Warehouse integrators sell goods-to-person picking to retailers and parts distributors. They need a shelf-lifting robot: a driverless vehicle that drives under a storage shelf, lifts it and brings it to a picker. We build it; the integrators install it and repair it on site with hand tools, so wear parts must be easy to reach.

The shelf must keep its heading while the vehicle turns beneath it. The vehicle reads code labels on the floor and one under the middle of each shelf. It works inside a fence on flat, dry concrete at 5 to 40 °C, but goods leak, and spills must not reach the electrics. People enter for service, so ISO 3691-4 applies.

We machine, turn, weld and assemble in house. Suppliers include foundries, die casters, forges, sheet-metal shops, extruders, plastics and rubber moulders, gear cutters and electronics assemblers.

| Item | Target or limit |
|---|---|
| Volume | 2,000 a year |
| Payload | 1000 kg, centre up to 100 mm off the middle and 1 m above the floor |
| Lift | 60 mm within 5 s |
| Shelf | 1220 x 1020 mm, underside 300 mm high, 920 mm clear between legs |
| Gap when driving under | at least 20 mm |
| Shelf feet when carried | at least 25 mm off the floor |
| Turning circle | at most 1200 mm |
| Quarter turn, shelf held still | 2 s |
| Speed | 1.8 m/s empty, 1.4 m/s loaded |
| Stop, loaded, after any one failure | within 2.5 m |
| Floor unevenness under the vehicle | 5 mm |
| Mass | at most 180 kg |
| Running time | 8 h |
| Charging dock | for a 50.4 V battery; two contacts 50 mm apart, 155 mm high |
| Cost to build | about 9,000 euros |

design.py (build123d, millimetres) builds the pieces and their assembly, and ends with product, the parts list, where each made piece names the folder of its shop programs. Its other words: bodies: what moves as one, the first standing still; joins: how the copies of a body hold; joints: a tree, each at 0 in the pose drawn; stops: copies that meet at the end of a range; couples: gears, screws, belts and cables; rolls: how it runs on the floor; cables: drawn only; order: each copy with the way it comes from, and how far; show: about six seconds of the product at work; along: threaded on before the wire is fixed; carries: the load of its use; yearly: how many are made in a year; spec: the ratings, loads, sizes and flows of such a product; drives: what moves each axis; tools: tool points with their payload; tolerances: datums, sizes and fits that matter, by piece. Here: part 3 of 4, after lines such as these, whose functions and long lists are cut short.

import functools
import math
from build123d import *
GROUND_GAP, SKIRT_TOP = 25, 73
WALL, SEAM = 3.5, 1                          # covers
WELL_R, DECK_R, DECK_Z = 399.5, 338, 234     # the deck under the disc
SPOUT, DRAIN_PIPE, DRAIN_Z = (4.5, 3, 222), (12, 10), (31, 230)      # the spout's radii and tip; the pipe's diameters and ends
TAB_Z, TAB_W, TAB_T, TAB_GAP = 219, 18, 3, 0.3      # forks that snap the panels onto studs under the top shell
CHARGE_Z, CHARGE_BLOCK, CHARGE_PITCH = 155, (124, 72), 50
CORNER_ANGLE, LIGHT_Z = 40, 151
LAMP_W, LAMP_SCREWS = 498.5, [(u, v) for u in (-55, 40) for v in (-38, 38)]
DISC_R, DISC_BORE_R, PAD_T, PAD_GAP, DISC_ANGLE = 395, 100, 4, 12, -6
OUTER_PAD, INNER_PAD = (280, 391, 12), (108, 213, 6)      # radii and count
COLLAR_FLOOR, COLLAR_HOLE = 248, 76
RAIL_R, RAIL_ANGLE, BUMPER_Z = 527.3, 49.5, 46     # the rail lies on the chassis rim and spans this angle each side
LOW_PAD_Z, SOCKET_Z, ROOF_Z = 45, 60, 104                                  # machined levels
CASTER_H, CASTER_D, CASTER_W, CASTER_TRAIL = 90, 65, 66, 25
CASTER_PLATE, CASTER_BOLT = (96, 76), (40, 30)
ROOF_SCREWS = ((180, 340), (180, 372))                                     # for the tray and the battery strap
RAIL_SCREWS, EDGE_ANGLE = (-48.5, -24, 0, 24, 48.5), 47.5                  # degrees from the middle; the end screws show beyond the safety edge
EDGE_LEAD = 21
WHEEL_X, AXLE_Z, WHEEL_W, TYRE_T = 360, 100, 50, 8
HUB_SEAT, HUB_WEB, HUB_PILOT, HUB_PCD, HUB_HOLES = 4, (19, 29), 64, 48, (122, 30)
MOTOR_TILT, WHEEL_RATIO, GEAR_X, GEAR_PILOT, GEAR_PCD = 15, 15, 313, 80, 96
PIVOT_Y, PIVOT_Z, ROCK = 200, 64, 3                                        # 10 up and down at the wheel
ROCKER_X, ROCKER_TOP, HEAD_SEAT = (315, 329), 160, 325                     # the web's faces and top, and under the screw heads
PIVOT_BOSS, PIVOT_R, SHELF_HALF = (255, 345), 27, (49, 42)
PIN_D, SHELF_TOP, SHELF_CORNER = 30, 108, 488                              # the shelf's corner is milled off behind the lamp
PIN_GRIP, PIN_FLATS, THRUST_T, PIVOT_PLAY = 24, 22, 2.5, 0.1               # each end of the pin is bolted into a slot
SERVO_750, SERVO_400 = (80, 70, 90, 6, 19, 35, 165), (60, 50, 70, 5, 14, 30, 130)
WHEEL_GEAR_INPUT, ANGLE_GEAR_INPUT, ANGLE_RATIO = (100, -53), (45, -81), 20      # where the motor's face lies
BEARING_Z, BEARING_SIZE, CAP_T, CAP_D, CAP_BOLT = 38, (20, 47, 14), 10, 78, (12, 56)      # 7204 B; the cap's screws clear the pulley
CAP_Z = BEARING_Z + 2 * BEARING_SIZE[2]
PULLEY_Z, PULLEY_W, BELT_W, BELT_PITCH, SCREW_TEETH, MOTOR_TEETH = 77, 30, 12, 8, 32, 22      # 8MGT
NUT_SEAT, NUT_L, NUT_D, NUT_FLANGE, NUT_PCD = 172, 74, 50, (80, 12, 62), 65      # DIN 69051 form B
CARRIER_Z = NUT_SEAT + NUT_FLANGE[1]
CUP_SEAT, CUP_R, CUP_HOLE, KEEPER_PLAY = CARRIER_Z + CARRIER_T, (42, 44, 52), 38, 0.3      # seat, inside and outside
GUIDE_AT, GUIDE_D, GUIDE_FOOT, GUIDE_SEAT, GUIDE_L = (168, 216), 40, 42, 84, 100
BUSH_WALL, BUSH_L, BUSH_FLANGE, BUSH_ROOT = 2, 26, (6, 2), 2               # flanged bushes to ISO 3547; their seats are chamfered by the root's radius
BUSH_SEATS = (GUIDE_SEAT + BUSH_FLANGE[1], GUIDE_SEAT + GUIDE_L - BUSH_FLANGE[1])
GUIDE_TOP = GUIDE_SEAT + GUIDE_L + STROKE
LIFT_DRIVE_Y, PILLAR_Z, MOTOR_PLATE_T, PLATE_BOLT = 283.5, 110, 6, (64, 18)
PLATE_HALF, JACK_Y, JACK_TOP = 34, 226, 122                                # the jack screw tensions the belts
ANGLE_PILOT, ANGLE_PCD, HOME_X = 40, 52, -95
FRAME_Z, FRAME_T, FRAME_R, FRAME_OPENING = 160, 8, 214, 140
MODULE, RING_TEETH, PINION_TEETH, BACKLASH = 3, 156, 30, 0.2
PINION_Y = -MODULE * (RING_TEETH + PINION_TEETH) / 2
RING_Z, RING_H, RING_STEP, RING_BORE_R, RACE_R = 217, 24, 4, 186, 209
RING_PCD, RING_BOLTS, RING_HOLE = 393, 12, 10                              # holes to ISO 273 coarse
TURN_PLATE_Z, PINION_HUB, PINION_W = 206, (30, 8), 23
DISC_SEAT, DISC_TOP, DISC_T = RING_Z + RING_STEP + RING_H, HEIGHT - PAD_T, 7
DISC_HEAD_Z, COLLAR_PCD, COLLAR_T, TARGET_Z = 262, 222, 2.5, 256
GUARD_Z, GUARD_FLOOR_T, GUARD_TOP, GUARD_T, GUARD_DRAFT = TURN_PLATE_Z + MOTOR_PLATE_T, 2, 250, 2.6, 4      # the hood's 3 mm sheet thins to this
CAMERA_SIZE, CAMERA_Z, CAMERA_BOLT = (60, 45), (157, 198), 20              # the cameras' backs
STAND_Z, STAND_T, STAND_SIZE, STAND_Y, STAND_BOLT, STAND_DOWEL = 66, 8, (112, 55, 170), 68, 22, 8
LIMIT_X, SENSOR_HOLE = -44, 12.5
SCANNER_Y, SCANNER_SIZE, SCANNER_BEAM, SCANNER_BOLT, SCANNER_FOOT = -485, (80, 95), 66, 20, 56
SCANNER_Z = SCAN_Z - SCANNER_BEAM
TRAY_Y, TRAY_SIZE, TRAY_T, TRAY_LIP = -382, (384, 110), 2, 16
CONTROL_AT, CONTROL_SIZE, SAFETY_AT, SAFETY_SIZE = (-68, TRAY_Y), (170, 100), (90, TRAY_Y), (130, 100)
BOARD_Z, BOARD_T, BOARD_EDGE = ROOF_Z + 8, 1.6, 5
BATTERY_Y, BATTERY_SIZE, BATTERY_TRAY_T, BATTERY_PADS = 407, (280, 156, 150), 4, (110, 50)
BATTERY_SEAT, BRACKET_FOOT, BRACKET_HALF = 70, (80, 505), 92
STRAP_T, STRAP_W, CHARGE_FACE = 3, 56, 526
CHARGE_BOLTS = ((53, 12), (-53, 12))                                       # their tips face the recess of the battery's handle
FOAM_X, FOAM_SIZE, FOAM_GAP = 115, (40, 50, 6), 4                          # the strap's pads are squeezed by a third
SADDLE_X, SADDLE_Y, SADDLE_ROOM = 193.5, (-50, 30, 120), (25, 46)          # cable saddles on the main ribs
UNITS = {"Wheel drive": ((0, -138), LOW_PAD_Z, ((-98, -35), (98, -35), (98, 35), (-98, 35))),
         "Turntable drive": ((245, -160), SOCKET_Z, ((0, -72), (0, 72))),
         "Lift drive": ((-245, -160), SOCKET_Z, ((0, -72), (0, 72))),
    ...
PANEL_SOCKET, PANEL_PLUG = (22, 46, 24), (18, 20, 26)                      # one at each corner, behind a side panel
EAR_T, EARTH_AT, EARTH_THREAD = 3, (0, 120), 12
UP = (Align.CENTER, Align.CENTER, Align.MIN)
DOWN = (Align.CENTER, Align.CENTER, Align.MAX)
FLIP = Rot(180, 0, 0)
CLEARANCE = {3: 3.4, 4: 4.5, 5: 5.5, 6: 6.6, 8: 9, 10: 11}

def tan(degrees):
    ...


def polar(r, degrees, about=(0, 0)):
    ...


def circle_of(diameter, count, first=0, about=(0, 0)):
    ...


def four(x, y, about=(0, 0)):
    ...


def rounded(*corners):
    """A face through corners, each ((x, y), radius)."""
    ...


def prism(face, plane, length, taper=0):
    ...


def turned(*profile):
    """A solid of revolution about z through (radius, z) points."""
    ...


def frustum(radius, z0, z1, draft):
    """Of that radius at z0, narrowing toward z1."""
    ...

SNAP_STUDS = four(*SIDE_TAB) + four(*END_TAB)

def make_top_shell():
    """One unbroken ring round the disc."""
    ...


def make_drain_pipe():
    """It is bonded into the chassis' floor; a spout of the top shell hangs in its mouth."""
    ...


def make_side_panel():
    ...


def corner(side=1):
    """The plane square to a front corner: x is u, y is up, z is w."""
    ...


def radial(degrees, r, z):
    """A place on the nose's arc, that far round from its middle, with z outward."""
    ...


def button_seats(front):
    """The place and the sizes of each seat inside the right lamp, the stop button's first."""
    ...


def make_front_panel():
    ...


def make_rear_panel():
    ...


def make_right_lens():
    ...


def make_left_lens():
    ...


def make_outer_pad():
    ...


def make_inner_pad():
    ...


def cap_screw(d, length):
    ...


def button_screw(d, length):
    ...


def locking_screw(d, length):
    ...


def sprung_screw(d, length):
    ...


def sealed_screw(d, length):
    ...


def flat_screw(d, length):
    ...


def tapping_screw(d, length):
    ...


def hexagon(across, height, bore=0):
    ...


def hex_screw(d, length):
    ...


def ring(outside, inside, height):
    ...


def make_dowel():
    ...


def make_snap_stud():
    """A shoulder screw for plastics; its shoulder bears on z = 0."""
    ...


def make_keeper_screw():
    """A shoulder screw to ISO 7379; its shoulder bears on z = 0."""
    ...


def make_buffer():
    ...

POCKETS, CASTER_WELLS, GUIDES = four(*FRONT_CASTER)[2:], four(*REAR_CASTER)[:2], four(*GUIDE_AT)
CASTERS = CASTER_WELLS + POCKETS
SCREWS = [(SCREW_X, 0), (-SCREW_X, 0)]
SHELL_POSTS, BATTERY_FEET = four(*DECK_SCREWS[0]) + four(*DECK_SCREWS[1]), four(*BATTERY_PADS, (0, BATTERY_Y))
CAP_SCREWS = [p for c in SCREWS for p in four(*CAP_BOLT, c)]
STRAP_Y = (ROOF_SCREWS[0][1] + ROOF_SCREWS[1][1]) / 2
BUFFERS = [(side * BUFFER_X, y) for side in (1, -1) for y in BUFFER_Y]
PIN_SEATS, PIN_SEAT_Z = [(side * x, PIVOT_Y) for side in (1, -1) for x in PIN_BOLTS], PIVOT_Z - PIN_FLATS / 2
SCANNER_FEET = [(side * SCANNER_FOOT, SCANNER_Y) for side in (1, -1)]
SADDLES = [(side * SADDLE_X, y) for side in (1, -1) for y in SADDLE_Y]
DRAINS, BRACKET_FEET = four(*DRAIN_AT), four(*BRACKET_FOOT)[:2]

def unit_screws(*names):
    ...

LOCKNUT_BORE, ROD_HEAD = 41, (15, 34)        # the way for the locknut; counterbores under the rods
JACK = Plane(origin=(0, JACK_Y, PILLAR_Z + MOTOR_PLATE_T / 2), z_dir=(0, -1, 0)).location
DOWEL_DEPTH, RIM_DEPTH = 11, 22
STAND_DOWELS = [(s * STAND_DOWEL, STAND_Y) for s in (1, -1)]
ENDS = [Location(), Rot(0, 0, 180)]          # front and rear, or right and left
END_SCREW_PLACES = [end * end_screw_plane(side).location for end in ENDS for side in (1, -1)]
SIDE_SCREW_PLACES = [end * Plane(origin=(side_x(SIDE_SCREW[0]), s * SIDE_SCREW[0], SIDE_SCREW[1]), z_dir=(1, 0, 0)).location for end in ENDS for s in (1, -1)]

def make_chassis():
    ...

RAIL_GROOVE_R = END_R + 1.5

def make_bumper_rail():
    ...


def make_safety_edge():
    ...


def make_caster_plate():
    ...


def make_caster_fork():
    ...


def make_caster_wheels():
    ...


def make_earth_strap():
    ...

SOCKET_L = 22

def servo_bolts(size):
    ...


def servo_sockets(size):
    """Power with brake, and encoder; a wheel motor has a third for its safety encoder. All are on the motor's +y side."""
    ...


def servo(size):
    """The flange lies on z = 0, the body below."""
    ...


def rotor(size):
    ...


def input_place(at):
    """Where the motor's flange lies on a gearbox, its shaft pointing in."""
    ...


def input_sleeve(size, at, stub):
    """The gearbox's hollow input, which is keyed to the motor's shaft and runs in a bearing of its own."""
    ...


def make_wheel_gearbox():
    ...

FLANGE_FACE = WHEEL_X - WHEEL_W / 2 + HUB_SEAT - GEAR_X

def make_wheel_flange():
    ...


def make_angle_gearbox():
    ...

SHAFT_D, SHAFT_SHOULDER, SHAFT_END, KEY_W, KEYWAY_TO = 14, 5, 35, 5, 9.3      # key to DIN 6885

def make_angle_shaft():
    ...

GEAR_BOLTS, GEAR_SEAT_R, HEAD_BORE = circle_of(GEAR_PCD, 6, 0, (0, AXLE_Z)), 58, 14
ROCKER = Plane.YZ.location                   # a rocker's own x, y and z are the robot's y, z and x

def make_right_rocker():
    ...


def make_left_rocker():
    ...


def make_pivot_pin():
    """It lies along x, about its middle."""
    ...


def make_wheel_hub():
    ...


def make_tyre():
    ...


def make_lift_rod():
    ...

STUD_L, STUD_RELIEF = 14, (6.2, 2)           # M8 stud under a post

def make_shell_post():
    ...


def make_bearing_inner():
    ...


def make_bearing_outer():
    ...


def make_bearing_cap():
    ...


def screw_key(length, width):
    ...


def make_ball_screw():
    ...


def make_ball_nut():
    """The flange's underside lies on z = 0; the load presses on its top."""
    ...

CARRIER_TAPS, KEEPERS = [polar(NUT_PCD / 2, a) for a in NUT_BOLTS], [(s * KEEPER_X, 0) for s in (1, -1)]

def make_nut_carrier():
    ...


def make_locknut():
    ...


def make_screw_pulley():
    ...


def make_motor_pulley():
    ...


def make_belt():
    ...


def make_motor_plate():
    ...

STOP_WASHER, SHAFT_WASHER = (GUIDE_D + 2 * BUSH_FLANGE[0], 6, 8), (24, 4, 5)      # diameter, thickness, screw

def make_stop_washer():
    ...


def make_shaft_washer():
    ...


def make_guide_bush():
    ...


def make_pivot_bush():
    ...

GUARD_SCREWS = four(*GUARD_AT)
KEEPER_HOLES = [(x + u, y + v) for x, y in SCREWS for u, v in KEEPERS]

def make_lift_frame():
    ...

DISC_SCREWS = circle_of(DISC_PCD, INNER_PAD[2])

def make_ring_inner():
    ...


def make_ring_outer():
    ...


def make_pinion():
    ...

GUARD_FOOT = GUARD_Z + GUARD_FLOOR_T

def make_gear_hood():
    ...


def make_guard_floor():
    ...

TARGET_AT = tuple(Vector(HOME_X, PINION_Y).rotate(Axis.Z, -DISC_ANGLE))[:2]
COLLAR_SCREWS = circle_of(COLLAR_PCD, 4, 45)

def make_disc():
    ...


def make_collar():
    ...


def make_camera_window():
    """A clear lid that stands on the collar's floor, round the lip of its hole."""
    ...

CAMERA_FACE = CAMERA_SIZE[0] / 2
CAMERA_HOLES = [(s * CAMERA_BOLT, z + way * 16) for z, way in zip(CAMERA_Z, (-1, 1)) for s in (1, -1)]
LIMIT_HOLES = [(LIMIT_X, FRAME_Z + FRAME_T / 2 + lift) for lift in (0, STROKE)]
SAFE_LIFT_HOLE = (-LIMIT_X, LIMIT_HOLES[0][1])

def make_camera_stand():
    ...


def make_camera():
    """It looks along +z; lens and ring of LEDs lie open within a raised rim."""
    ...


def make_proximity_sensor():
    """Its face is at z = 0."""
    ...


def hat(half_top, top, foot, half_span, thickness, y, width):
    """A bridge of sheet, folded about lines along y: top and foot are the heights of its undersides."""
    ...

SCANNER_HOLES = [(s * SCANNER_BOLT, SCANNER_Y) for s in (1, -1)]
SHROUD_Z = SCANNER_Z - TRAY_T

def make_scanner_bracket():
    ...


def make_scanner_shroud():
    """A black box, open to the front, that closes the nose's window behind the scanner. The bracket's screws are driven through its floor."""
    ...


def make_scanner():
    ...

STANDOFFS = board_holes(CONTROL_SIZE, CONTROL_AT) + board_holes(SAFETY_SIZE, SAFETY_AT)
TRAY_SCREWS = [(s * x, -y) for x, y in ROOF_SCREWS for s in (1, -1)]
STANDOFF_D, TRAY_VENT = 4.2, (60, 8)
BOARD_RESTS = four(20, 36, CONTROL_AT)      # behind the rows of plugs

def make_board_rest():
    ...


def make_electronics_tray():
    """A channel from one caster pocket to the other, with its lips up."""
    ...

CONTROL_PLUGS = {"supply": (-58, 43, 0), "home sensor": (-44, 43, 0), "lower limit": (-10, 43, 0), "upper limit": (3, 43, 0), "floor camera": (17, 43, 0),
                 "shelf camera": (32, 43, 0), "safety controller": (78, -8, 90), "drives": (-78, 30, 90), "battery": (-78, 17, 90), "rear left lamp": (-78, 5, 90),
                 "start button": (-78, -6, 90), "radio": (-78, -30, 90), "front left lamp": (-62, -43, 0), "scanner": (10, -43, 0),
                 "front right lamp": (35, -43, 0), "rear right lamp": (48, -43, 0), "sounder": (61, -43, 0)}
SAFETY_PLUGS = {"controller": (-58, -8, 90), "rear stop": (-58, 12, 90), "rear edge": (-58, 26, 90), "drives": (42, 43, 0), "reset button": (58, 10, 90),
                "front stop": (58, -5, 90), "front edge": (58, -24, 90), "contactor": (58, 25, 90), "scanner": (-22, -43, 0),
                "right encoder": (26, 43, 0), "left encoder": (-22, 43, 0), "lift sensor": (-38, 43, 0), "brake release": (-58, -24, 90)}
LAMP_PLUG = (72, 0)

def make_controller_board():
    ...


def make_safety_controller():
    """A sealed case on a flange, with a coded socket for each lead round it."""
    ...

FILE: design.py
LAMP_OUTLINE = ((-78, -53), (98, -53), (98, 53), (-78, 53), (-78, 31), (52, 31), (52, -31), (-78, -31))


def make_lamp_board():
    with BuildPart() as board:
        with BuildSketch():
            add(rounded(*[(p, 3) for p in LAMP_OUTLINE]))
            with Locations(*LAMP_SCREWS):
                Circle(1.6, mode=Mode.SUBTRACT)
        extrude(amount=BOARD_T)
    return board.part


BATTERY_Z = BATTERY_SEAT + BATTERY_TRAY_T
BATTERY_FRONT, BATTERY_BACK = (BATTERY_Y + way * (BATTERY_SIZE[1] / 2 + 0.5) for way in (-1, 1))      # between the tray's lip and the charging bracket
BATTERY_LIP, TRAY_END, BRACKET_TOP, BRACKET_END = 24, 470, CHARGE_Z + 40, 514
CHARGE_TAPS = [(x, CHARGE_Z + v) for x, v in CHARGE_BOLTS]


def angle_plate(inside, foot, top, end, half):
    """A wall on a foot that runs along y to its end; inside is the wall's face on that side."""
    t = BATTERY_TRAY_T
    section = rounded(((inside - t, top), 0), ((inside - t, foot), 2 * t), ((end, foot), 0), ((end, foot + t), 0), ((inside, foot + t), t), ((inside, top), 0))
    return prism(section, Plane.YZ.offset(-half), 2 * half)


def make_battery_tray():
    with BuildPart() as tray:
        add(angle_plate(BATTERY_FRONT, BATTERY_SEAT, BATTERY_SEAT + BATTERY_LIP, TRAY_END, BATTERY_SIZE[0] / 2))
        with Locations(*BATTERY_FEET):
            Cylinder(CLEARANCE[5] / 2, BATTERY_Z, align=UP, mode=Mode.SUBTRACT)
    return tray.part

def make_charging_bracket():
    """It shuts the battery in and carries the charging block; the dock's contacts are the sprung ones."""
    with BuildPart() as bracket:
        add(angle_plate(BATTERY_BACK + BATTERY_TRAY_T, SKIRT_TOP, BRACKET_TOP, BRACKET_END, BRACKET_HALF))
        with Locations(*BRACKET_FEET):
            Cylinder(CLEARANCE[6] / 2, ROOF_Z, align=UP, mode=Mode.SUBTRACT)
        with BuildSketch(Plane.XZ.offset(-BATTERY_BACK)):
            with Locations(*CHARGE_TAPS):
                Circle(2)
        extrude(amount=-BATTERY_TRAY_T, mode=Mode.SUBTRACT)
    return bracket.part


def make_battery():
    """Grooves in its floor run over the tray's screw heads, and a handle is sunk in its back."""
    length, depth, height = BATTERY_SIZE
    with BuildPart() as case:
        Box(length, depth, height, align=UP)
        fillet(case.edges(), 5)
        with Locations(*[(s * BATTERY_PADS[0], 0) for s in (1, -1)]):
            Box(17, depth, 11, align=UP, mode=Mode.SUBTRACT)
        with Locations((0, depth / 2, height - 40)):
            Box(130, 50, 50, mode=Mode.SUBTRACT)
            Box(130, 8, 14, align=(Align.CENTER, Align.MAX, Align.CENTER))
        for at, size in (((length / 2, 1, 64), (28, 36, 18)), ((length / 2 + 13, 48, 33), (30, 30, 22)), ((-length / 2, 1, 73), (20, 36, 14))):      # power, charge and signal sockets
            with Locations(at):
                Box(*size)
    return case.part


STRAP_SCREWS = [(s * x, y) for x, y in ROOF_SCREWS for s in (1, -1)]
STRAP_HALF = (BATTERY_SIZE[0] / 2 + 1, ROOF_SCREWS[0][0] + 12)
STRAP_Z = BATTERY_Z + BATTERY_SIZE[2] + FOAM_GAP


def make_battery_strap():
    with BuildPart() as strap:
        add(hat(STRAP_HALF[0], STRAP_Z, ROOF_Z, STRAP_HALF[1], STRAP_T, STRAP_Y, STRAP_W))
        with Locations(*STRAP_SCREWS):
            Cylinder(CLEARANCE[5] / 2, ROOF_Z + STRAP_T, align=UP, mode=Mode.SUBTRACT)
    return strap.part


def make_foam_pad():
    with BuildPart() as foam:
        Box(*FOAM_SIZE, align=DOWN)
    return foam.part


def make_cable_saddle():
    """Its top bar is a latch, drawn shut; the driver passes through it."""
    width, height = SADDLE_ROOM
    with BuildPart() as saddle:
        with BuildSketch(Plane.XZ):
            RectangleRounded(width + 4, height + 5, 3, align=(Align.CENTER, Align.MIN))
            with Locations((0, EAR_T)):
                RectangleRounded(width, height, 2, align=(Align.CENTER, Align.MIN), mode=Mode.SUBTRACT)
        extrude(amount=7, both=True)
        Cylinder(CLEARANCE[4] / 2, EAR_T, align=UP, mode=Mode.SUBTRACT)
        with Locations((0, 0, height + EAR_T)):
            Cylinder(4.2, 6, mode=Mode.SUBTRACT)
    return saddle.part


CHARGE_DEPTH, CHARGE_WALL, CONTACT_D, CONTACT_T = CHARGE_FACE - BATTERY_BACK - BATTERY_TRAY_T, 3, 30, 5


@functools.cache
def charge_outside():
    """Its back lies on z = 0. The contacts stand on its face, flush with the rear panel, and two wells take its screws."""
    with BuildPart() as body:
        with BuildSketch():
            RectangleRounded(*CHARGE_BLOCK, 8)
        extrude(amount=CHARGE_DEPTH, taper=1)
        fillet(body.edges().group_by(Axis.Z)[-1], 3)
        with Locations(*CHARGE_BOLTS):
            add(frustum(5.4, CHARGE_DEPTH + 1, 4, 0.7), mode=Mode.SUBTRACT)
            Cylinder(CLEARANCE[4] / 2, 10, mode=Mode.SUBTRACT)
        with Locations(*[(s * CHARGE_PITCH / 2, 0, CHARGE_DEPTH) for s in (1, -1)]):
            Cylinder(4.1, 2 * CHARGE_WALL + 2, mode=Mode.SUBTRACT)
    return body.part


@functools.cache
def charge_room():
    with BuildPart() as room:
        with BuildSketch():
            RectangleRounded(CHARGE_BLOCK[0] - 2 * CHARGE_WALL, CHARGE_BLOCK[1] - 2 * CHARGE_WALL, 5)
        extrude(amount=CHARGE_DEPTH - CHARGE_WALL, taper=1)
        with Locations(*CHARGE_BOLTS):
            add(frustum(8.2, CHARGE_DEPTH, 0, 0.7), mode=Mode.SUBTRACT)
        with BuildSketch(Plane.XZ.offset(CHARGE_BLOCK[1] / 2 - 8)):      # notches for the two cables
            with Locations(*[(s * CHARGE_PITCH / 2, 0) for s in (1, -1)]):
                add(rounded(((-6, 0), 0), ((6, 0), 0), ((5, CHARGE_DEPTH - 5), 4), ((-5, CHARGE_DEPTH - 5), 4)))
        extrude(amount=8.2)
    return room.part


def make_charging_block():
    with BuildPart() as block:
        add(charge_outside())
        add(charge_room(), mode=Mode.SUBTRACT)
    return block.part


CONTACT_STUD, JAM_NUT_T, LUG_T, LUG_END = 18, 4, 1.5, (0, -26, -3.5)      # M8; the lug lies between two nuts, clear of the plastic


def make_charging_contact():
    r = CONTACT_D / 2
    return turned((0, CONTACT_T), (r - 1, CONTACT_T), (r, CONTACT_T - 1), (r, 0), (STUD_RELIEF[0] / 2, 0), (STUD_RELIEF[0] / 2, -STUD_RELIEF[1]), (4, -STUD_RELIEF[1]), (4, 1 - CONTACT_STUD), (3, -CONTACT_STUD), (0, -CONTACT_STUD))


def unit(name, *size, ears):
    """A bought box on its mounting ears; it stands on z = 0."""
    with BuildPart() as box:
        Box(*size, align=UP)
        fillet(box.edges().filter_by(Axis.Z), 3)
        with BuildSketch():
            RectangleRounded(*ears, 4)
            with Locations(*UNITS[name][2]):
                Circle(CLEARANCE[5] / 2, mode=Mode.SUBTRACT)
        extrude(amount=EAR_T)
    return box.part


def make_wheel_drive():
    with BuildPart() as drive:
        add(unit("Wheel drive", 176, 100, 42, ears=(212, 100)))
        with Locations(*[(x, 0, 42) for x in range(-40, 41, 10)]):
            Box(2.5, 90, 10, align=UP)
        with Locations(*[(s * 72, y, 42) for s in (1, -1) for y in (-34, -12, 12, 34)]):
            Box(20, 18, 14, align=UP)
        with Locations((-45, -50, 29), (45, -50, 29)):      # 24 V and brakes; supply
            Box(42, 16, 14)
    return drive.part


def make_servo_drive():
    with BuildPart() as drive:
        add(unit("Lift drive", 36, 124, 62, ears=(36, 158)))
        with Locations(*[(18, 0, z) for z in range(10, 59, 8)]):
            Box(16, 116, 2.5)
        with Locations(*[(0, y, 62) for y in range(-48, 49, 24)]):
            Box(16, 20, 8, align=UP)
        with Locations((0, 0, 26)):
            Box(18, 132, 14)
    return drive.part


def make_converter():
    with BuildPart() as converter:
        add(unit("Converter", 74, 84, 30, ears=(74, 112)))
        with Locations(*[(x, 0, 30) for x in range(-32, 33, 8)]):
            Box(2, 80, 8, align=UP)
        with Locations((-12, 46, 21)):
            Box(44, 10, 14)
    return converter.part


def make_power_block():
    with BuildPart() as block:
        add(unit("Power block", 56, 52, 38, ears=(30, 84)))
        with Locations(*[(x, 0, 38) for x in (-14, 14)]):
            Box(22, 44, 4, align=UP)
    return block.part


def make_contactor():
    with BuildPart() as contactor:
        add(unit("Contactor", 30, 30, 10, ears=(86, 26)))
        add(turned((0, 0), (27, 0), (27, 40), (24, 43), (0, 43)))
        with Locations(*[(s * 14, 0, 43) for s in (1, -1)]):
            Box(14, 14, 12, align=UP)
        with Locations((0, -18, 43)):
            Box(12, 8, 9, align=UP)
    return contactor.part


RELEASE_TERMINALS = (-27, -9, 9, 27)


def make_brake_release():
    with BuildPart() as module:
        add(unit("Brake release", 50, 78, 40, ears=(30, 110)))
        with Locations(*[(0, y, 40) for y in RELEASE_TERMINALS]):
            Box(16, 14, 6, align=UP)
    return module.part


def make_fuse_holder():
    with BuildPart() as holder:
        add(unit("Fuse holder", 32, 72, 34, ears=(24, 104)))
        with Locations((0, 0, 34)):
            Box(24, 56, 5, align=UP)
    return holder.part


def make_radio():
    with BuildPart() as radio:
        add(unit("Radio", 52, 66, 26, ears=(26, 98)))
        with Locations((0, 22, 26), (0, -22, 26)):      # two antennas
            add(turned((0, 0), (5, 0), (5, 18), (4, 20), (3.2, 78), (2, 80), (0, 80)))
        with Locations((29, 0, 16)):
            Box(8, 16, 13)
    return radio.part


def make_sounder():
    with BuildPart() as sounder:
        add(unit("Sounder", 20, 20, 8, ears=(18, 80)))
        add(turned((0, 0), (25, 0), (25, 26), (23, 28), (20, 28), (6, 20), (0, 22)))
    return sounder.part


PLUG_AT = (0, -11, PANEL_SOCKET[2] - 10)     # the chassis' leads enter the socket beside its plug


def make_panel_socket():
    with BuildPart() as socket:
        add(unit("Panel socket 1", *PANEL_SOCKET, ears=(PANEL_SOCKET[0] - 4, 70)))
        with Locations(PLUG_AT):
            Box(PANEL_PLUG[0] + 0.2, PANEL_PLUG[1] + 0.2, PANEL_PLUG[2], align=UP, mode=Mode.SUBTRACT)
            with Locations((0, -PANEL_PLUG[1] / 2, 2)):   # the latch's window
                Box(8.4, 6, 4.1, align=UP, mode=Mode.SUBTRACT)
    return socket.part


def make_panel_plug():
    with BuildPart() as body:
        Box(*PANEL_PLUG, align=UP)
        with BuildSketch(Plane.YZ.shift_origin((0, -PANEL_PLUG[1] / 2, 0))):      # the latch's barb and thumb piece
            Polygon((0, 2.5), (0, 6), (-1.2, 6), align=None)
            with Locations((0, 18)):
                Rectangle(5, 12)
        extrude(amount=4, both=True)
    return body.part


def make_stop_body():
    """The panel's face lies on z = 0; the nut and the contact block are behind it."""
    return turned((5.05, 2), (14.5, 2), (14.5, 0), (11, 0), (11, -20), (10.5, -20), (10.5, -44), (0, -44), (0, -12), (7.05, -12), (7.05, -5), (5.05, -5))


def make_stop_head():
    """It stays inside the circle of the bumpers."""
    return turned((0, -8), (7, -8), (7, -5), (5, -5), (5, 6.5), (19, 6.5), (20, 8), (20, 11), (17, 13.5), (9, 15), (0, 15.5))


def make_push_button():
    return turned((0, 3), (6, 3), (6.3, 2), (8.2, 2), (9.2, 0), (8, 0), (8, -20), (7, -20), (7, -32), (0, -32))


def make_cable_lug():
    with BuildPart() as lug:
        with BuildSketch():
            with Locations((0, -4)):
                SlotCenterToCenter(8, 14, rotation=90)
            Circle(4.2, mode=Mode.SUBTRACT)
        extrude(amount=-LUG_T)
        with BuildSketch(Plane.XZ.offset(-LUG_END[1])):
            with Locations((0, LUG_END[2])):
                Circle(3.4)
        extrude(amount=-15)
    return lug.part


# ---------------------------------------------------------------- where the copies stand
def on(points, z=0):
    return [Pos(p[0], p[1], p[2] + z if len(p) > 2 else z) for p in points]


def under(points, z):
    return [place * FLIP for place in on(points, z)]


def each(frames, places):
    return [frame * place for frame in frames for place in places]


def facing(at, way):
    return Plane(origin=at, z_dir=way).location


TILT = (0, *polar(1, MOTOR_TILT))
WHEEL_GEARS = [Plane(origin=(s * GEAR_X, 0, AXLE_Z), x_dir=TILT, z_dir=(s, 0, 0)).location for s in (1, -1)]
WHEEL_MOTORS = [gear * input_place(WHEEL_GEAR_INPUT) * Rot(0, 0, turn) for gear, turn in zip(WHEEL_GEARS, (0, 180))]      # sockets up
WHEELS = each(WHEEL_GEARS, [Pos(0, 0, FLANGE_FACE - HUB_SEAT)])
ANGLE_GEARS = [Pos(0, LIFT_DRIVE_Y, PILLAR_Z + MOTOR_PLATE_T) * Rot(0, 180, 0), Pos(0, PINION_Y, TURN_PLATE_Z)]      # lift, turntable
ANGLE_MOTORS = each(ANGLE_GEARS, [input_place(ANGLE_GEAR_INPUT) * Rot(0, 0, -90)])
PINION_PHASE = 90 + 180 / PINION_TEETH - (DISC_ANGLE + 90) * RING_TEETH / PINION_TEETH
ANGLE_SHAFTS = [ANGLE_GEARS[0], ANGLE_GEARS[1] * Rot(0, 0, PINION_PHASE)]
SHAFT_WASHERS = each(ANGLE_SHAFTS, [Pos(0, 0, SHAFT_END + 1)])
PIVOT_BUSHES = [facing((s * x, PIVOT_Y, PIVOT_Z), (s * way, 0, 0)) for s in (1, -1) for x, way in zip(PIVOT_BOSS, (-1, 1))]
BEARINGS = each(on(SCREWS, BEARING_Z), [Pos(0, 0, 0), Pos(0, 0, BEARING_SIZE[2])])
TABLE = Rot(0, 0, DISC_ANGLE)
CORNERS = each(ENDS, [corner(1).location, corner(-1).location])      # at each end, the one with the buttons first
LAMPS = each(ENDS, [corner(1).location * Pos(0, LIGHT_Z), corner(-1).location * Pos(0, LIGHT_Z) * Rot(0, 0, 180)])
BUTTON_SEATS = [[end * place for place, _ in button_seats(front)] for end, front in zip(ENDS, (True, False))]
STOPS, BUTTONS = [seats[0] for seats in BUTTON_SEATS], [place for seats in BUTTON_SEATS for place in seats[1:]]
BEHIND_PANEL = [Pos(0, 0, -WALL) * FLIP]
CHARGER = Plane(origin=(0, CHARGE_FACE - CHARGE_DEPTH, CHARGE_Z), x_dir=(-1, 0, 0), z_dir=(0, 1, 0)).location
CONTACTS = each([CHARGER], on([(s * CHARGE_PITCH / 2, 0) for s in (1, -1)], CHARGE_DEPTH))
LUGS = each(CONTACTS, [Pos(0, 0, -CHARGE_WALL - JAM_NUT_T)])
PLATE_WASHERS = on(four(*PLATE_BOLT, (0, LIFT_DRIVE_Y)), PILLAR_Z + MOTOR_PLATE_T) + on(four(*PLATE_BOLT, (0, PINION_Y)), TURN_PLATE_Z + MOTOR_PLATE_T)
CAMERAS = [Pos(0, 0, CAMERA_Z[0]) * Rot(0, 180, 0), Pos(0, 0, CAMERA_Z[1])]
SENSORS = [facing((x, FRAME_OPENING / 2 - 2, z), (0, 1, 0)) for x, z in LIMIT_HOLES] + [Pos(HOME_X, PINION_Y, TARGET_Z - 7.5)]
SAFE_SENSOR = facing((SAFE_LIFT_HOLE[0], FRAME_OPENING / 2 - 2, SAFE_LIFT_HOLE[1]), (0, 1, 0))
SENSOR_NUTS = [facing((x, CAMERA_FACE + behind, z), (0, way, 0)) for x, z in LIMIT_HOLES for behind, way in ((STAND_T, 1), (0, -1))] + \
              [Pos(HOME_X, PINION_Y, TURN_PLATE_Z + MOTOR_PLATE_T), Pos(HOME_X, PINION_Y, TURN_PLATE_Z) * FLIP] + \
              [facing((SAFE_LIFT_HOLE[0], CAMERA_FACE + behind, SAFE_LIFT_HOLE[1]), (0, way, 0)) for behind, way in ((STAND_T, 1), (0, -1))]


def stands(name):
    return Pos(*UNITS[name][0], UNITS[name][1])


PANEL_SOCKETS = [stands(f"Panel socket {n}") * Rot(0, 0, 180 * (n > 2)) for n in range(1, 5)]      # in the corners' order
PANEL_PLUGS = each(PANEL_SOCKETS, [Pos(*PLUG_AT)])

# Screws: standard, thread, length, and places with z along the driver. Those with a short grip lock by wedge washers; those on plastic stay tight by a spring washer, but the deck's by a locking patch.
LOCKING, SPRUNG = "socket cap screw with captive wedge lock washer", "button head screw with captive spring washer"
SEALED = "button head screw with locking patch and captive rubber-backed sealing washer"      # for the deck, which is a gutter
FASTENERS = {
    "Caster screw": (LOCKING, 8, 20, under([p for c in CASTERS for p in four(*CASTER_BOLT, c)], CASTER_H - 6)),
    "Rod screw": ("ISO4762", 8, 25, under(GUIDES, ROD_HEAD[1])),
    "Earth screw": ("ISO7380", 5, 12, under([EARTH_AT], GROUND_GAP - 2)),
    "Pivot screw": ("ISO4762", 10, 40, on(PIN_SEATS, PIN_SEAT_Z + PIN_FLATS)),
    "Gearbox screw": ("ISO4762", 8, 25, each(ENDS, [facing((HEAD_SEAT, y, z), (1, 0, 0)) for y, z in GEAR_BOLTS])),
    "Wheel motor screw": ("ISO4762", 6, 20, each(WHEEL_MOTORS, under(servo_bolts(SERVO_750), -8))),
    "Wheel screw": ("ISO4762", 6, 40, each(WHEELS, on(circle_of(HUB_PCD, 8), HUB_WEB[1]))),
    "Jack screw": ("ISO4017", 6, 40, [JACK * Pos(0, 0, JACK_Y + 40 - LIFT_DRIVE_Y + PLATE_HALF)]),
    "Cap screw": ("ISO10642", 6, 20, on(CAP_SCREWS, CAP_Z + CAP_T)),
    "Angle gearbox screw": ("ISO10642", 5, 16, each(ANGLE_GEARS, on(circle_of(ANGLE_PCD, 4, 45), MOTOR_PLATE_T))),
    "Shaft screw": ("ISO10642", 5, 16, each(SHAFT_WASHERS, [Pos(0, 0, SHAFT_WASHER[1])])),
    "Plate bolt": ("ISO4017", 8, 20, each(PLATE_WASHERS, [Pos(0, 0, 1.6)])),
    "Servo screw": ("ISO4762", 5, 20, each(ANGLE_MOTORS, under(servo_bolts(SERVO_400), -8))),
    "Nut screw": ("ISO4762", 8, 20, each(on(SCREWS), under(CARRIER_TAPS, NUT_SEAT))),
    "Stop screw": ("ISO10642", 8, 20, on(GUIDES, GUIDE_TOP + STOP_WASHER[1])),
    "Ring screw": ("ISO4762", 8, 40, on(circle_of(RING_PCD, RING_BOLTS, 15), RING_Z + RING_H)),
    "Disc screw": ("ISO4762", 8, 40, each([TABLE], on(DISC_SCREWS, DISC_HEAD_Z))),
    "Collar screw": (SPRUNG, 4, 12, each([TABLE], under(COLLAR_SCREWS, COLLAR_FLOOR - COLLAR_T))),
    "Guard screw": (SPRUNG, 4, 12, on(GUARD_SCREWS, GUARD_FOOT + GUARD_T)),
    "Home target screw": ("ISO7380", 6, 8, each([TABLE], under([TARGET_AT], TARGET_Z))),
    "Camera screw": ("ISO4762", 4, 16, [facing((x, CAMERA_FACE + STAND_T, z), (0, 1, 0)) for x, z in CAMERA_HOLES]),
    "Stand screw": ("ISO4762", 6, 20, on([(s * STAND_BOLT, STAND_Y) for s in (1, -1)], STAND_Z + STAND_T)),
    "Unit screw": (LOCKING, 5, 14, on(unit_screws(*UNITS), EAR_T)),
    "Tray screw": (LOCKING, 5, 14, on(TRAY_SCREWS, ROOF_Z + TRAY_T)),
    "Board screw": ("ISO7380", 3, 6, on(STANDOFFS, BOARD_Z + BOARD_T)),
    "Scanner screw": ("ISO4762", 4, 10, under(SCANNER_HOLES, SHROUD_Z - TRAY_T)),
    "Bracket screw": (LOCKING, 5, 14, on(SCANNER_FEET, LOW_PAD_Z + TRAY_T)),
    "Battery tray screw": (LOCKING, 5, 14, on(BATTERY_FEET, BATTERY_Z)),
    "Charging bracket screw": (LOCKING, 6, 16, on(BRACKET_FEET, SKIRT_TOP + BATTERY_TRAY_T)),
    "Strap screw": (LOCKING, 5, 14, on(STRAP_SCREWS, ROOF_Z + STRAP_T)),
    "Saddle screw": ("ISO7380", 4, 10, on(SADDLES, ROOF_Z + EAR_T)),
    "Charge screw": ("ISO4762", 4, 8, each([CHARGER], on(CHARGE_BOLTS, 4))),
    "Rail screw": ("ISO10642", 5, 12, each(ENDS, [radial(a, RAIL_GROOVE_R, BUMPER_Z) for a in RAIL_SCREWS])),
    "Panel screw": (SPRUNG, 5, 16, END_SCREW_PLACES + SIDE_SCREW_PLACES),
    "Deck screw": (SEALED, 5, 14, on(SHELL_POSTS, DECK_Z + WALL)),
    "Lamp screw": ("TAPPING", 2.9, 13, each(LAMPS, under(LAMP_SCREWS, LAMP_W))),
}


def fitted(name):
    standard, d, length, places = FASTENERS[name]
    shape = {"ISO4017": hex_screw, "ISO4762": cap_screw, "ISO7380": button_screw, "ISO10642": flat_screw, "TAPPING": tapping_screw,
             LOCKING: locking_screw, SPRUNG: sprung_screw, SEALED: sealed_screw}[standard](d, length)
    return copies(shape, places)


def copies(shape, places):
    return [place * shape for place in places]


if __name__ == "__main__":
    assembly = Compound(children=[
        Location() * make_chassis(),  # Chassis-1
        Pos(*EARTH_AT, GROUND_GAP) * make_earth_strap(),  # Earth strap-1
        *copies(make_caster_plate(), on(CASTERS)),  # Caster plate
        *copies(make_caster_fork(), on(CASTERS)),  # Caster fork
        *copies(make_caster_wheels(), each(on(CASTERS), [Pos(0, CASTER_TRAIL, CASTER_D / 2) * Rot(0, 90, 0)])),  # Caster wheels
        *copies(make_bumper_rail(), ENDS),  # Bumper rail
        *copies(make_safety_edge(), ENDS),  # Safety edge

        ROCKER * make_right_rocker(),  # Right rocker-1
        ROCKER * make_left_rocker(),  # Left rocker-1
        *copies(make_pivot_bush(), PIVOT_BUSHES),  # Pivot bush
        *copies(ring(PIN_D + 2 * BUSH_FLANGE[0], PIN_D + 0.1, THRUST_T), each(PIVOT_BUSHES, [Pos(0, 0, BUSH_FLANGE[1])])),  # Thrust washer
        *copies(make_pivot_pin(), on([(s * sum(PIVOT_BOSS) / 2, PIVOT_Y) for s in (1, -1)], PIVOT_Z)),  # Pivot pin
        *copies(make_buffer(), on(BUFFERS, SOCKET_Z)),  # Buffer
        *copies(make_shell_post(), on(SHELL_POSTS, ROOF_Z)),  # Shell post
        *copies(make_wheel_gearbox(), WHEEL_GEARS),  # Wheel gearbox
        *copies(make_wheel_flange(), WHEEL_GEARS),  # Wheel gearbox flange
        *copies(input_sleeve(SERVO_750, WHEEL_GEAR_INPUT, 15), WHEEL_MOTORS),  # Wheel gearbox input
        *copies(servo(SERVO_750), WHEEL_MOTORS),  # Wheel motor
        *copies(rotor(SERVO_750), WHEEL_MOTORS),  # Wheel motor rotor
        *copies(make_wheel_hub(), WHEELS),  # Wheel hub
        *copies(make_tyre(), WHEELS),  # Tyre

        *copies(make_bearing_outer(), BEARINGS),  # Bearing outer ring
        *copies(make_bearing_inner(), BEARINGS),  # Bearing inner ring
        *copies(make_bearing_cap(), on(SCREWS, CAP_Z)),  # Bearing cap
        *copies(make_ball_screw(), on(SCREWS)),  # Ball screw
        *copies(make_ball_nut(), on(SCREWS, NUT_SEAT)),  # Ball nut
        *copies(make_nut_carrier(), on(SCREWS, CARRIER_Z)),  # Nut carrier
        *copies(make_keeper_screw(), on(KEEPER_HOLES, CUP_SEAT)),  # Keeper screw
        *copies(screw_key(20, 6.02), on(SCREWS)),  # Pulley key
        *copies(make_screw_pulley(), on(SCREWS, CAP_Z)),  # Screw pulley
        *copies(make_locknut(), on(SCREWS, BEARING_Z)),  # Locknut
        ANGLE_SHAFTS[0] * Pos(0, 0, SHAFT_SHOULDER) * make_motor_pulley(),  # Motor pulley-1
        *copies(make_belt(), [Pos(0, 0, PULLEY_Z + (PULLEY_W - BELT_W + s * (BELT_W + 1)) / 2) for s in (-1, 1)]),  # Belt
        *copies(make_motor_plate(), ANGLE_GEARS),  # Motor plate
        *copies(ring(16, 8.4, 1.6), PLATE_WASHERS),  # Plate washer
        *copies(make_angle_gearbox(), ANGLE_GEARS),  # Angle gearbox
        *copies(make_angle_shaft(), ANGLE_SHAFTS),  # Angle gearbox shaft
        *copies(input_sleeve(SERVO_400, ANGLE_GEAR_INPUT, 8.5), ANGLE_MOTORS),  # Angle gearbox input
        *copies(servo(SERVO_400), ANGLE_MOTORS),  # Servo motor
        *copies(rotor(SERVO_400), ANGLE_MOTORS),  # Servo rotor
        *copies(make_shaft_washer(), SHAFT_WASHERS),  # Shaft washer
        *copies(make_lift_rod(), on(GUIDES, GUIDE_FOOT)),  # Lift rod
        *copies(make_stop_washer(), on(GUIDES, GUIDE_TOP)),  # Stop washer
        *copies(make_guide_bush(), under(GUIDES, BUSH_SEATS[0]) + on(GUIDES, BUSH_SEATS[1])),  # Guide bush
        Location() * make_lift_frame(),  # Lift frame-1

        Pos(0, 0, RING_Z) * make_ring_inner(),  # Slewing ring inner-1
        TABLE * Pos(0, 0, RING_Z) * make_ring_outer(),  # Slewing ring gear-1
        ANGLE_SHAFTS[1] * Pos(0, 0, SHAFT_SHOULDER) * make_pinion(),  # Pinion-1
        Pos(0, 0, GUARD_Z) * make_guard_floor(),  # Guard floor-1
        Location() * make_gear_hood(),  # Gear hood-1
        TABLE * make_disc(),  # Disc-1
        TABLE * make_collar(),  # Collar-1
        TABLE * make_camera_window(),  # Camera window-1
        *copies(make_outer_pad(), [TABLE * Pos(0, 0, DISC_TOP) * Rot(0, 0, 360 * (k + 0.5) / OUTER_PAD[2]) for k in range(OUTER_PAD[2])]),  # Outer pad
        *copies(make_inner_pad(), [TABLE * Pos(0, 0, DISC_TOP) * Rot(0, 0, 360 * (k + 0.5) / INNER_PAD[2]) for k in range(INNER_PAD[2])]),  # Inner pad

        Location() * make_camera_stand(),  # Camera stand-1
        *copies(make_dowel(), on(STAND_DOWELS, STAND_Z - DOWEL_DEPTH)),  # Dowel
        *copies(make_camera(), CAMERAS),  # Camera
        *copies(make_proximity_sensor(), SENSORS),  # Proximity sensor
        SAFE_SENSOR * make_proximity_sensor(),  # Safety sensor-1
        *copies(hexagon(18, 6, 12), SENSOR_NUTS),  # Sensor nut
        Location() * make_scanner_bracket(),  # Scanner bracket-1
        Location() * make_scanner_shroud(),  # Scanner shroud-1
        Pos(0, SCANNER_Y, SCANNER_Z) * make_scanner(),  # Laser scanner-1
        stands("Wheel drive") * make_wheel_drive(),  # Wheel drive-1
        *copies(make_servo_drive(), [stands("Lift drive") * Rot(0, 0, 180), stands("Turntable drive")]),  # Servo drive
        stands("Converter") * make_converter(),  # Converter-1
        stands("Power block") * make_power_block(),  # Power block-1
        stands("Contactor") * make_contactor(),  # Contactor-1
        stands("Fuse holder") * make_fuse_holder(),  # Fuse holder-1
        stands("Brake release") * make_brake_release(),  # Brake release-1
        stands("Radio") * make_radio(),  # Radio-1
        stands("Sounder") * make_sounder(),  # Sounder-1
        Location() * make_electronics_tray(),  # Electronics tray-1
        *copies(ring(STANDOFF_D, 3, BOARD_Z - ROOF_Z), on(STANDOFFS, ROOF_Z)),  # Standoff
        *copies(make_board_rest(), under(BOARD_RESTS, ROOF_Z + TRAY_T)),  # Board rest
        Pos(*CONTROL_AT, BOARD_Z) * make_controller_board(),  # Controller board-1
        Pos(*SAFETY_AT, BOARD_Z) * make_safety_controller(),  # Safety controller-1
        *copies(make_panel_socket(), PANEL_SOCKETS),  # Panel socket
        *copies(make_panel_plug(), PANEL_PLUGS),  # Panel plug
        Location() * make_battery_tray(),  # Battery tray-1
        Pos(0, BATTERY_Y, BATTERY_Z) * make_battery(),  # Battery-1
        Location() * make_battery_strap(),  # Battery strap-1

        *copies(make_foam_pad(), on([(s * FOAM_X, STRAP_Y) for s in (1, -1)], STRAP_Z)),  # Foam pad
        *copies(make_cable_saddle(), on(SADDLES, ROOF_Z)),  # Cable saddle
        Location() * make_charging_bracket(),  # Charging bracket-1
        CHARGER * make_charging_block(),  # Charging block-1
        *copies(make_charging_contact(), CONTACTS),  # Charging contact
        *copies(hexagon(13, JAM_NUT_T, 8), each(CONTACTS, [Pos(0, 0, -CHARGE_WALL) * FLIP])),  # Jam nut
        *copies(make_cable_lug(), LUGS),  # Cable lug
        *copies(hexagon(13, 6.8, 8), each(LUGS, [Pos(0, 0, -LUG_T) * FLIP])),  # Contact nut

        *copies(make_drain_pipe(), on(DRAINS, DRAIN_Z[0])),  # Drain pipe
        Location() * make_top_shell(),  # Top shell-1
        *copies(make_snap_stud(), under(SNAP_STUDS, TAB_Z)),  # Snap stud
        *copies(make_side_panel(), ENDS),  # Side panel
        ENDS[0] * make_front_panel(),  # Front panel-1
        ENDS[1] * make_rear_panel(),  # Rear panel-1
        *copies(make_right_lens(), CORNERS[::2]),  # Right lens
        *copies(make_left_lens(), CORNERS[1::2]),  # Left lens
        *copies(make_lamp_board(), each(LAMPS, [Pos(0, 0, LAMP_W)])),  # Lamp board
        *copies(make_stop_body(), STOPS),  # Stop switch
        *copies(make_stop_head(), STOPS),  # Stop button
        *copies(ring(29, 22, 7), each(STOPS, BEHIND_PANEL)),  # Stop nut
        *copies(make_push_button(), BUTTONS),  # Push button
        *copies(hexagon(19, 4, 16), each(BUTTONS, BEHIND_PANEL)),  # Button nut

        *fitted("Caster screw"),  # Caster screw
        *fitted("Rod screw"),  # Rod screw
        *fitted("Earth screw"),  # Earth screw
        *fitted("Pivot screw"),  # Pivot screw
        *fitted("Gearbox screw"),  # Gearbox screw
        *fitted("Wheel motor screw"),  # Wheel motor screw
        *fitted("Wheel screw"),  # Wheel screw
        *fitted("Jack screw"),  # Jack screw
        *fitted("Cap screw"),  # Cap screw
        *fitted("Angle gearbox screw"),  # Angle gearbox screw
        *fitted("Shaft screw"),  # Shaft screw
        *fitted("Plate bolt"),  # Plate bolt
        *fitted("Servo screw"),  # Servo screw
        *fitted("Nut screw"),  # Nut screw
        *fitted("Stop screw"),  # Stop screw
        *fitted("Ring screw"),  # Ring screw
        *fitted("Disc screw"),  # Disc screw
        *fitted("Collar screw"),  # Collar screw
        *fitted("Guard screw"),  # Guard screw
        *fitted("Home target screw"),  # Home target screw
        *fitted("Camera screw"),  # Camera screw
        *fitted("Stand screw"),  # Stand screw
        *fitted("Unit screw"),  # Unit screw
        *fitted("Tray screw"),  # Tray screw
        *fitted("Board screw"),  # Board screw
        *fitted("Scanner screw"),  # Scanner screw
        *fitted("Bracket screw"),  # Bracket screw
        *fitted("Battery tray screw"),  # Battery tray screw
        *fitted("Charging bracket screw"),  # Charging bracket screw
        *fitted("Strap screw"),  # Strap screw
        *fitted("Saddle screw"),  # Saddle screw
        *fitted("Charge screw"),  # Charge screw
        *fitted("Rail screw"),  # Rail screw
        *fitted("Panel screw"),  # Panel screw
        *fitted("Deck screw"),  # Deck screw
        *fitted("Lamp screw"),  # Lamp screw
    ])


# ---------------------------------------------------------------- cables
def run(d, *corners):
    """Points and directions along straight runs through those corners, with bends of 3.2 diameters."""
    corners = [Vector(*p) for p in corners]
    ways = [(b - a).normalized() for a, b in zip(corners, corners[1:])]
    points = [(corners[0], ways[0])]
    for at, before, after in zip(corners[1:], ways, ways[1:]):
        reach = 3.2 * d * tan(before.get_angle(after) / 2)
        points += [(at - before * reach, before), (at + after * reach, after)]
    points.append((corners[-1], ways[-1]))
    return [(p, way) for (p, way), (following, _) in zip(points, [*points[1:], (Vector(), 0)]) if (following - p).length > 1.5]


def cable(d, colour, *corners, free_from=None):
    """With free_from, a body and its corners, it starts there and hangs in a loop between the two."""
    runs = [*([free_from] if free_from else []), ("chassis", corners)]
    return {"d": d, "finish": f"{colour} plastic", "through": [[body, [round(v, 2) for v in p], [round(v, 4) for v in way]] for body, points in runs for p, way in run(d, *points)]}


def out_of(place, at, length):
    """A lead that leaves that point of a piece against the piece's z."""
    return [(place * Pos(*at)).position, (place * Pos(at[0], at[1], at[2] - length)).position]


def plug(name, z, board=(CONTROL_PLUGS, CONTROL_AT)):
    """A lead that rises from a board's plug to that height."""
    x, y = (a + b for a, b in zip(board[0][name], board[1]))
    return [(x, y, BOARD_Z + BOARD_T + 4), (x, y, z)]


def across(lead, x):
    """The lead runs on level to that lane."""
    return [*lead, (x, *lead[-1][1:])]


def along(lead, y):
    return [*lead, (lead[-1][0], y, lead[-1][2])]


def into(place, at, length):
    return out_of(place, at, length)[::-1]


SIDES, SAFETY = ("right", "left"), (SAFETY_PLUGS, SAFETY_AT)
LANE_X, OUTER_X, LANE_Y = (186, 198), 214.5, (140, 185)      # the loom's two lanes through the saddles, and its way round guides and posts
LAMP_BACK, STOP_BACK, BUTTON_BACK = (*LAMP_PLUG, LAMP_W - 4), (0, 0, -44), (0, 0, -32)
EDGE_ENDS = [end * radial(EDGE_LEAD, RAIL_GROOVE_R, BUMPER_Z) for end in ENDS]


# Where a corner's leads enter its socket, and its plug; the first is the lamp's
LEAD_PLACES = ((-6, -5), (0, 5), (0, -5), (6, -5), (6, 5))


def to_socket(corner_number, lead, z):
    """The lead comes down from that height into the chassis' side of a corner's socket."""
    x, y = LEAD_PLACES[lead]
    return into(PANEL_SOCKETS[corner_number], (x, y - PLUG_AT[1], PANEL_SOCKET[2]), SOCKET_Z + PANEL_SOCKET[2] - z)


def pigtail(d, colour, corner_number, lead, place, back_of, length, z):
    """An end panel's own lead, from one of its parts to the corner's plug."""
    top = PANEL_PLUGS[corner_number].position.Z + PANEL_PLUG[2]
    return cable(d, colour, *out_of(place, back_of, length), *into(PANEL_PLUGS[corner_number], (*LEAD_PLACES[lead], PANEL_PLUG[2]), top - z))


def loom(side, lane, z):
    """From behind the front guide to before the rear one."""
    return [(side * x, y, z) for x, y in ((OUTER_X, -LANE_Y[1]), (LANE_X[lane], -LANE_Y[0]), (LANE_X[lane], LANE_Y[0]), (OUTER_X, LANE_Y[1]))]


def rearward(lead, side, z):
    return [*along(across(lead, side * OUTER_X), -310), *loom(side, 0, z)]


def to_rear_socket(side, lead, y, z, over):
    """From the loom's end, over the rocker's tail at that height."""
    return [(side * OUTER_X, y, z), (side * 295, y, over), (side * 345, y - 6, over), *to_socket(3 if side > 0 else 2, lead, over)]


def to_edge(k, z):
    mouth = into(EDGE_ENDS[k], (0, 0, 0), 50)
    return [(mouth[0].X, mouth[0].Y, z), *mouth]


def wheel_cables(k):
    """They leave the motor toward the nose, and hang over the gearbox with slack for the rocker."""
    side, rocker = 1 - 2 * k, f"{SIDES[k]} rocker"
    power, encoder, safety = sorted((out_of(WHEEL_MOTORS[k], (x, y, z + SOCKET_L), -60) for x, y, z in servo_sockets(SERVO_750)), key=lambda lead: abs(lead[0].X))
    return [*[cable(d, colour, (side * x, -60, z), (side * 213, y, z), (side * 213, y, 109), (side * 150, y, 109), (side * 120, y, 95), (side * 82, y, 95), free_from=(rocker, lead))
              for d, colour, lead, x, y, z in ((8, "orange", power, 224, -104, 178), (5, "green", encoder, 240, -126, 184))],
            cable(5, "yellow", (side * 276, -60, 190), (side * 276, -290, 190), *across(plug(f"{SIDES[k]} encoder", 190, SAFETY), side * 200)[::-1], free_from=(rocker, safety))]


def release_lead(terminal, z):
    x, y = UNITS["Brake release"][0]
    return [(x, y + RELEASE_TERMINALS[terminal], SOCKET_Z + 46), (x, y + RELEASE_TERMINALS[terminal], z)]


# Rails
#   50.4 V, 57 A rated and 145 A for 3 s: battery (80 A, 150 A for 10 s; own 100 A fuse at its socket) > fuse 80 A > contactor > power block, in 10 mm2
#     power block > fuse 60 A > wheel drive, 37 A and 110 A peak, in 10 mm2; > fuse 15 A > each servo drive, 10 A and 17 A peak, in 2 x 1.5 mm2
#   50.4 V, 55 A: charging contacts > the battery's charge socket, which its protection board switches on only at the dock and above 5 deg C
#   24 V, 4 A: fuse 5 A, ahead of the contactor > converter > the drives' logic and brakes (grey, then violet), the brake release, and the controller board > safety controller
#   24 V, 1 A for 40 minutes: the brake release's own cells, which the converter keeps full
#   5 V and 3.3 V, 0.3 A: regulators on the controller board
# Loads
#   wheel motors, 20 A and 60 A peak: wheel drive, by the orange cables, whose two more cores open the 24 V brakes; encoders by the green ones
#   lift and turntable motors, 11 A and 19 A at their torque limit: a servo drive each, cabled alike; the turntable's cables loop over the stroke
#   cameras, radio and the scanner's data (RS-485), limit and home sensors, start button, lamps (blue at work, yellow while waiting) and sounder:
#     a plug each on the controller board, where only plugs with the same pin-out fit each other's sockets
#   all that sits in an end panel passes the sealed, keyed plug of its corner. There is no fan.
# Stop circuit, category 3: the yellow cables, which end at the safety controller. Its test pulses find a short between any two cores.
#   inputs: a sine-cosine safety encoder on each wheel motor; the scanner's two OSSD outputs; the safety sensor's two, on only while the lift is down;
#     two contacts of each stop button; each four-wire edge; the contactor's mirror contact; the brake release's contact; the processor's heartbeat;
#     the reset button, which acts only when it is pressed and let go
#   outputs: quick stop, straight to the drives' own inputs; safe torque off A and B on cores of their own, one pair for the lift and one for the other drives,
#     which also closes the brakes; the contactor's coil; three antivalent pairs that choose the scanner's field; and a stop signal that only informs the processor
#   scanner, edge or stop button: quick stop at once, a ramp of 0.8 m/s2 with the lift up and 2 with it down. Torque and contactor go off at standstill,
#     or within 30 ms once a wheel is 0.1 m/s above the ramp.
#   a lost heartbeat, a speed over its limit, or two channels that differ: torque and contactor off at once.
#   the worst stop, with 1000 kg at 1.6 m/s and drives that don't answer: 0.28 s until the brakes shut, 0.45 m, and 1.68 m on them alone (0.76 m/s2); 2.1 m in all
# Scanner fields, chosen by both encoders and the safety sensor: speed limit in m/s, length from the bumper and width in mm
#   The window leaves the scanner 60 degrees to each side. Each field is cut to that fan, and ends well past the place where it has its full width
#     (200 ahead for 900, 230 for 1000, 345 for 1400), so its front sweeps the whole lane. A carried shelf's legs stand outside the fan.
#   lift down: 0.3, 300 x 900, to pass between a shelf's legs and close up in a queue; 1.0, 600 x 1000; 2.0, 1700 x 1000
#   lift up: 0.3, 500 x 1400; 0.8, 900 x 1400; 1.6, 2500 x 1400. A seventh, the whole fan to 300, is for a turn on the spot, inside the bumpers' circle.
#   the eighth is for backing, only onto the dock, at 0.1 m/s at most. With the lift up the drives speed up at 0.5 m/s2, and more than 0.7 stops the robot.
#   Lift and turntable have torque only while the field is clear, and the lift only while both wheels stand.
# Brake release: while its button in the tail is held, the module feeds both wheel brakes from its own cells, past drives, processor and safety controller,
#   and its contact keeps torque off. The robot then rolls with 25 N empty and 175 N loaded, whatever has stopped it.
CABLES = [
    # battery, fuse, contactor, power block
    cable(6.5, "red", (154, 399, 137), (OUTER_X, 399, 137), *loom(1, 0, 137)[::-1], (OUTER_X, -256, 137), (362, -256, 137), (362, -256, 86), (362, -226, 86)),
    cable(6.5, "black", (154, 417, 137), (OUTER_X + 8, 417, 137), (OUTER_X, 310, 128), *loom(1, 1, 128)[:1:-1], (LANE_X[1], -80, 128), (296, -80, 104), (296, -125, 86), (296, -158, 86)),
    cable(6.5, "red", (346, -226, 86), (346, -238, 86), (326, -256, 110), (326, -268, 110)),
    cable(6.5, "red", (298, -268, 110), (298, -250, 110), (304, -228, 88), (304, -210, 88)),
    *[cable(6.5, colour, (x, -210, 86), (x, y, 86), (160, y, 86), (120, y, 74), (terminal, y, 74), (terminal, -196, 74)) for colour, x, y, terminal in (("red", 281, -255, 52), ("black", 289, -262, 38))],
    cable(6, "black", (283, -210, 94), (283, -269, 94), (235, -269, 86), (-245, -269, 86), (-245, -226, 86)),
    cable(6, "black", (284, -158, 86), (284, -72, 86), (245, -72, 86), (245, -94, 86)),
    # charging
    *[cable(6, colour, end, (end.X, end.Y, z), (161, 497, z), (161, 470, z))
      for colour, end, z in zip(("black", "red"), [(lug * Pos(*LUG_END)).position for lug in LUGS], (98.5, 105.5))],
    # 24 V
    *[cable(3, colour, (x, y, z), (x, lane, z), (262, lane, z), (225, lane - 17, 93), (170, lane - 17, 93), (120, lane - 17, 82), (60, -318, 66), (terminal, -318, 66), (terminal, -349, 66))
      for colour, x, y, z, lane, terminal in (("red", 354, -226, 74, -242, -92), ("black", 316, -210, 74, -238, -102))],
    cable(4, "grey", *along(plug("supply", 136), -306), (-126, -306, 66), (-126, -349, 66)),
    cable(4, "grey", (-114, -349, 68), (-114, -240, 68), (-36, -240, 74), (-36, -196, 74)),
    cable(3.4, "grey", *plug("safety controller", 132), *plug("controller", 132, SAFETY)[::-1]),
    # brake release: its supply, the wheel drive's brake terminals, its contact and its button
    cable(4, "grey", *release_lead(0, 124), (-285, -262, 124), (-225, -262, 95), (-165, -262, 95), (-120, -285, 72), (-120, -349, 70)),
    cable(4, "red", *release_lead(1, 132), (-280, -254, 132), (-225, -254, 92), (-160, -254, 92), (-115, -254, 76), (-54, -232, 76), (-54, -196, 76)),
    cable(4, "yellow", *release_lead(2, 174), (-280, -355, 174), (-100, -355, 174), *plug("brake release", 174, SAFETY)[::-1]),
    cable(3, "grey", *release_lead(3, 135), (-290, -150, 135), (-290, -76, 128), (-LANE_X[1], -76, 117), *loom(-1, 1, 117)[2:], *to_rear_socket(-1, 3, 304, 117, 148)),
    # motors and encoders
    *wheel_cables(0), *wheel_cables(1),
    *[cable(d, colour, (-123, y, 161), (-165, y, 161), (-OUTER_X, y - 36, z), *loom(-1, 1, z)[:1:-1], (-LANE_X[1], terminal, z), (-245, terminal, 152), (-245, terminal, 130))
      for d, colour, y, z, terminal in ((6.5, "orange", LIFT_DRIVE_Y - 8, 149, -112), (5, "green", LIFT_DRIVE_Y + 8, 143, -136))],
    *[cable(d, colour, (245, terminal - 3.5 * d, z), (245, terminal, z), (245, terminal, 130), free_from=("lift", [(123, y, 161), (150, y, 161), (175, y + 7, 161)]))
      for d, colour, y, z, terminal in ((6.5, "orange", -271, 191, -184), (5, "green", -287, 180, -208))],
    # from drive to drive: CAN and 24 V in violet, quick stop and safe torque off in yellow
    cable(4, "violet", *along(across(plug("drives", 161), -222), -275), (-245, -248, 147), (-245, -208, 147), (-245, -208, 130)),
    *[cable(5, colour, (s * 245, y, 130), (s * 245, y, 147), (s * 220, y, 147), (s * 190, lane, 112), (s * 82, lane, 95))
      for colour, s, y, lane in (("violet", -1, -184, -172), ("violet", 1, -160, -172), ("yellow", -1, -160, -150), ("yellow", 1, -136, -150))],
    cable(5, "yellow", *along(across(plug("drives", 154, SAFETY), 212.5), -112), (245, -112, 154), (245, -112, 130)),
    cable(4, "violet", *rearward(plug("battery", 142), -1, 129), (-OUTER_X, 398, 129), (-175, 398, 145.5), (-150, 398, 145.5)),
    # cameras and sensors
    cable(5, "grey", *along(plug("floor camera", 136), -300), (-44, -240, 120), (-20, -130, 120), (0, -95, 120), (0, -62, 141), (0, -39, 141)),
    cable(5, "grey", *along(plug("shelf camera", 136), -300), (-37, -240, 120), (-20, -180, 113), (-12, -58, 113), (-12, -58, 180), (0, -58, 214), (0, -39, 214)),
    *[cable(3.5, "grey", *along(plug(name, 136), -300), (x, -240, 120), (x, y, 120), (LIMIT_X, y, z), (LIMIT_X, 19, z))
      for name, x, y, (_, z) in zip(("lower limit", "upper limit"), (-56, -50), (-10, -25), LIMIT_HOLES)],
    cable(3.5, "grey", (-138, -290, 180), (-138, -290, 200), (-138, -339, 200), (-112, -339, 200), *plug("home sensor", 200)[:1],
          free_from=("lift", out_of(SENSORS[2], (0, 0, -50), 16))),
    cable(4, "black", *along(plug("scanner", 186), SCANNER_Y + 18), (-64, SCANNER_Y + 18, SCANNER_Z + 18), (-49, SCANNER_Y + 18, SCANNER_Z + 18)),
    cable(3.5, "grey", *across(plug("radio", 134), -194), (-194, -384, 124), (-194, -355, 120), (-207, -355, 120)),
    cable(4, "grey", *across(plug("sounder", 137), 240), (240, -412, 121), (240, -380, 121)),
    # lamps: front right, front left, rear left, rear right
    cable(4, "blue", *across(plug("front right lamp", 156), 200), (265, -330, 156), (330, -246, 156), *to_socket(0, 0, 156)),
    cable(4, "blue", *across(plug("front left lamp", 145), -250), (-290, -330, 145), (-345, -262, 128), *to_socket(1, 0, 128)),
    cable(4, "blue", *rearward(plug("rear left lamp", 137.5), -1, 124.5), *to_rear_socket(-1, 0, 312, 124.5, 150)),
    cable(4, "blue", *rearward(plug("rear right lamp", 145), 1, 145), *to_rear_socket(1, 0, 312, 145, 150)),
    *[pigtail(4, "blue", k, 0, LAMPS[k], LAMP_BACK, 22, 151) for k in range(4)],
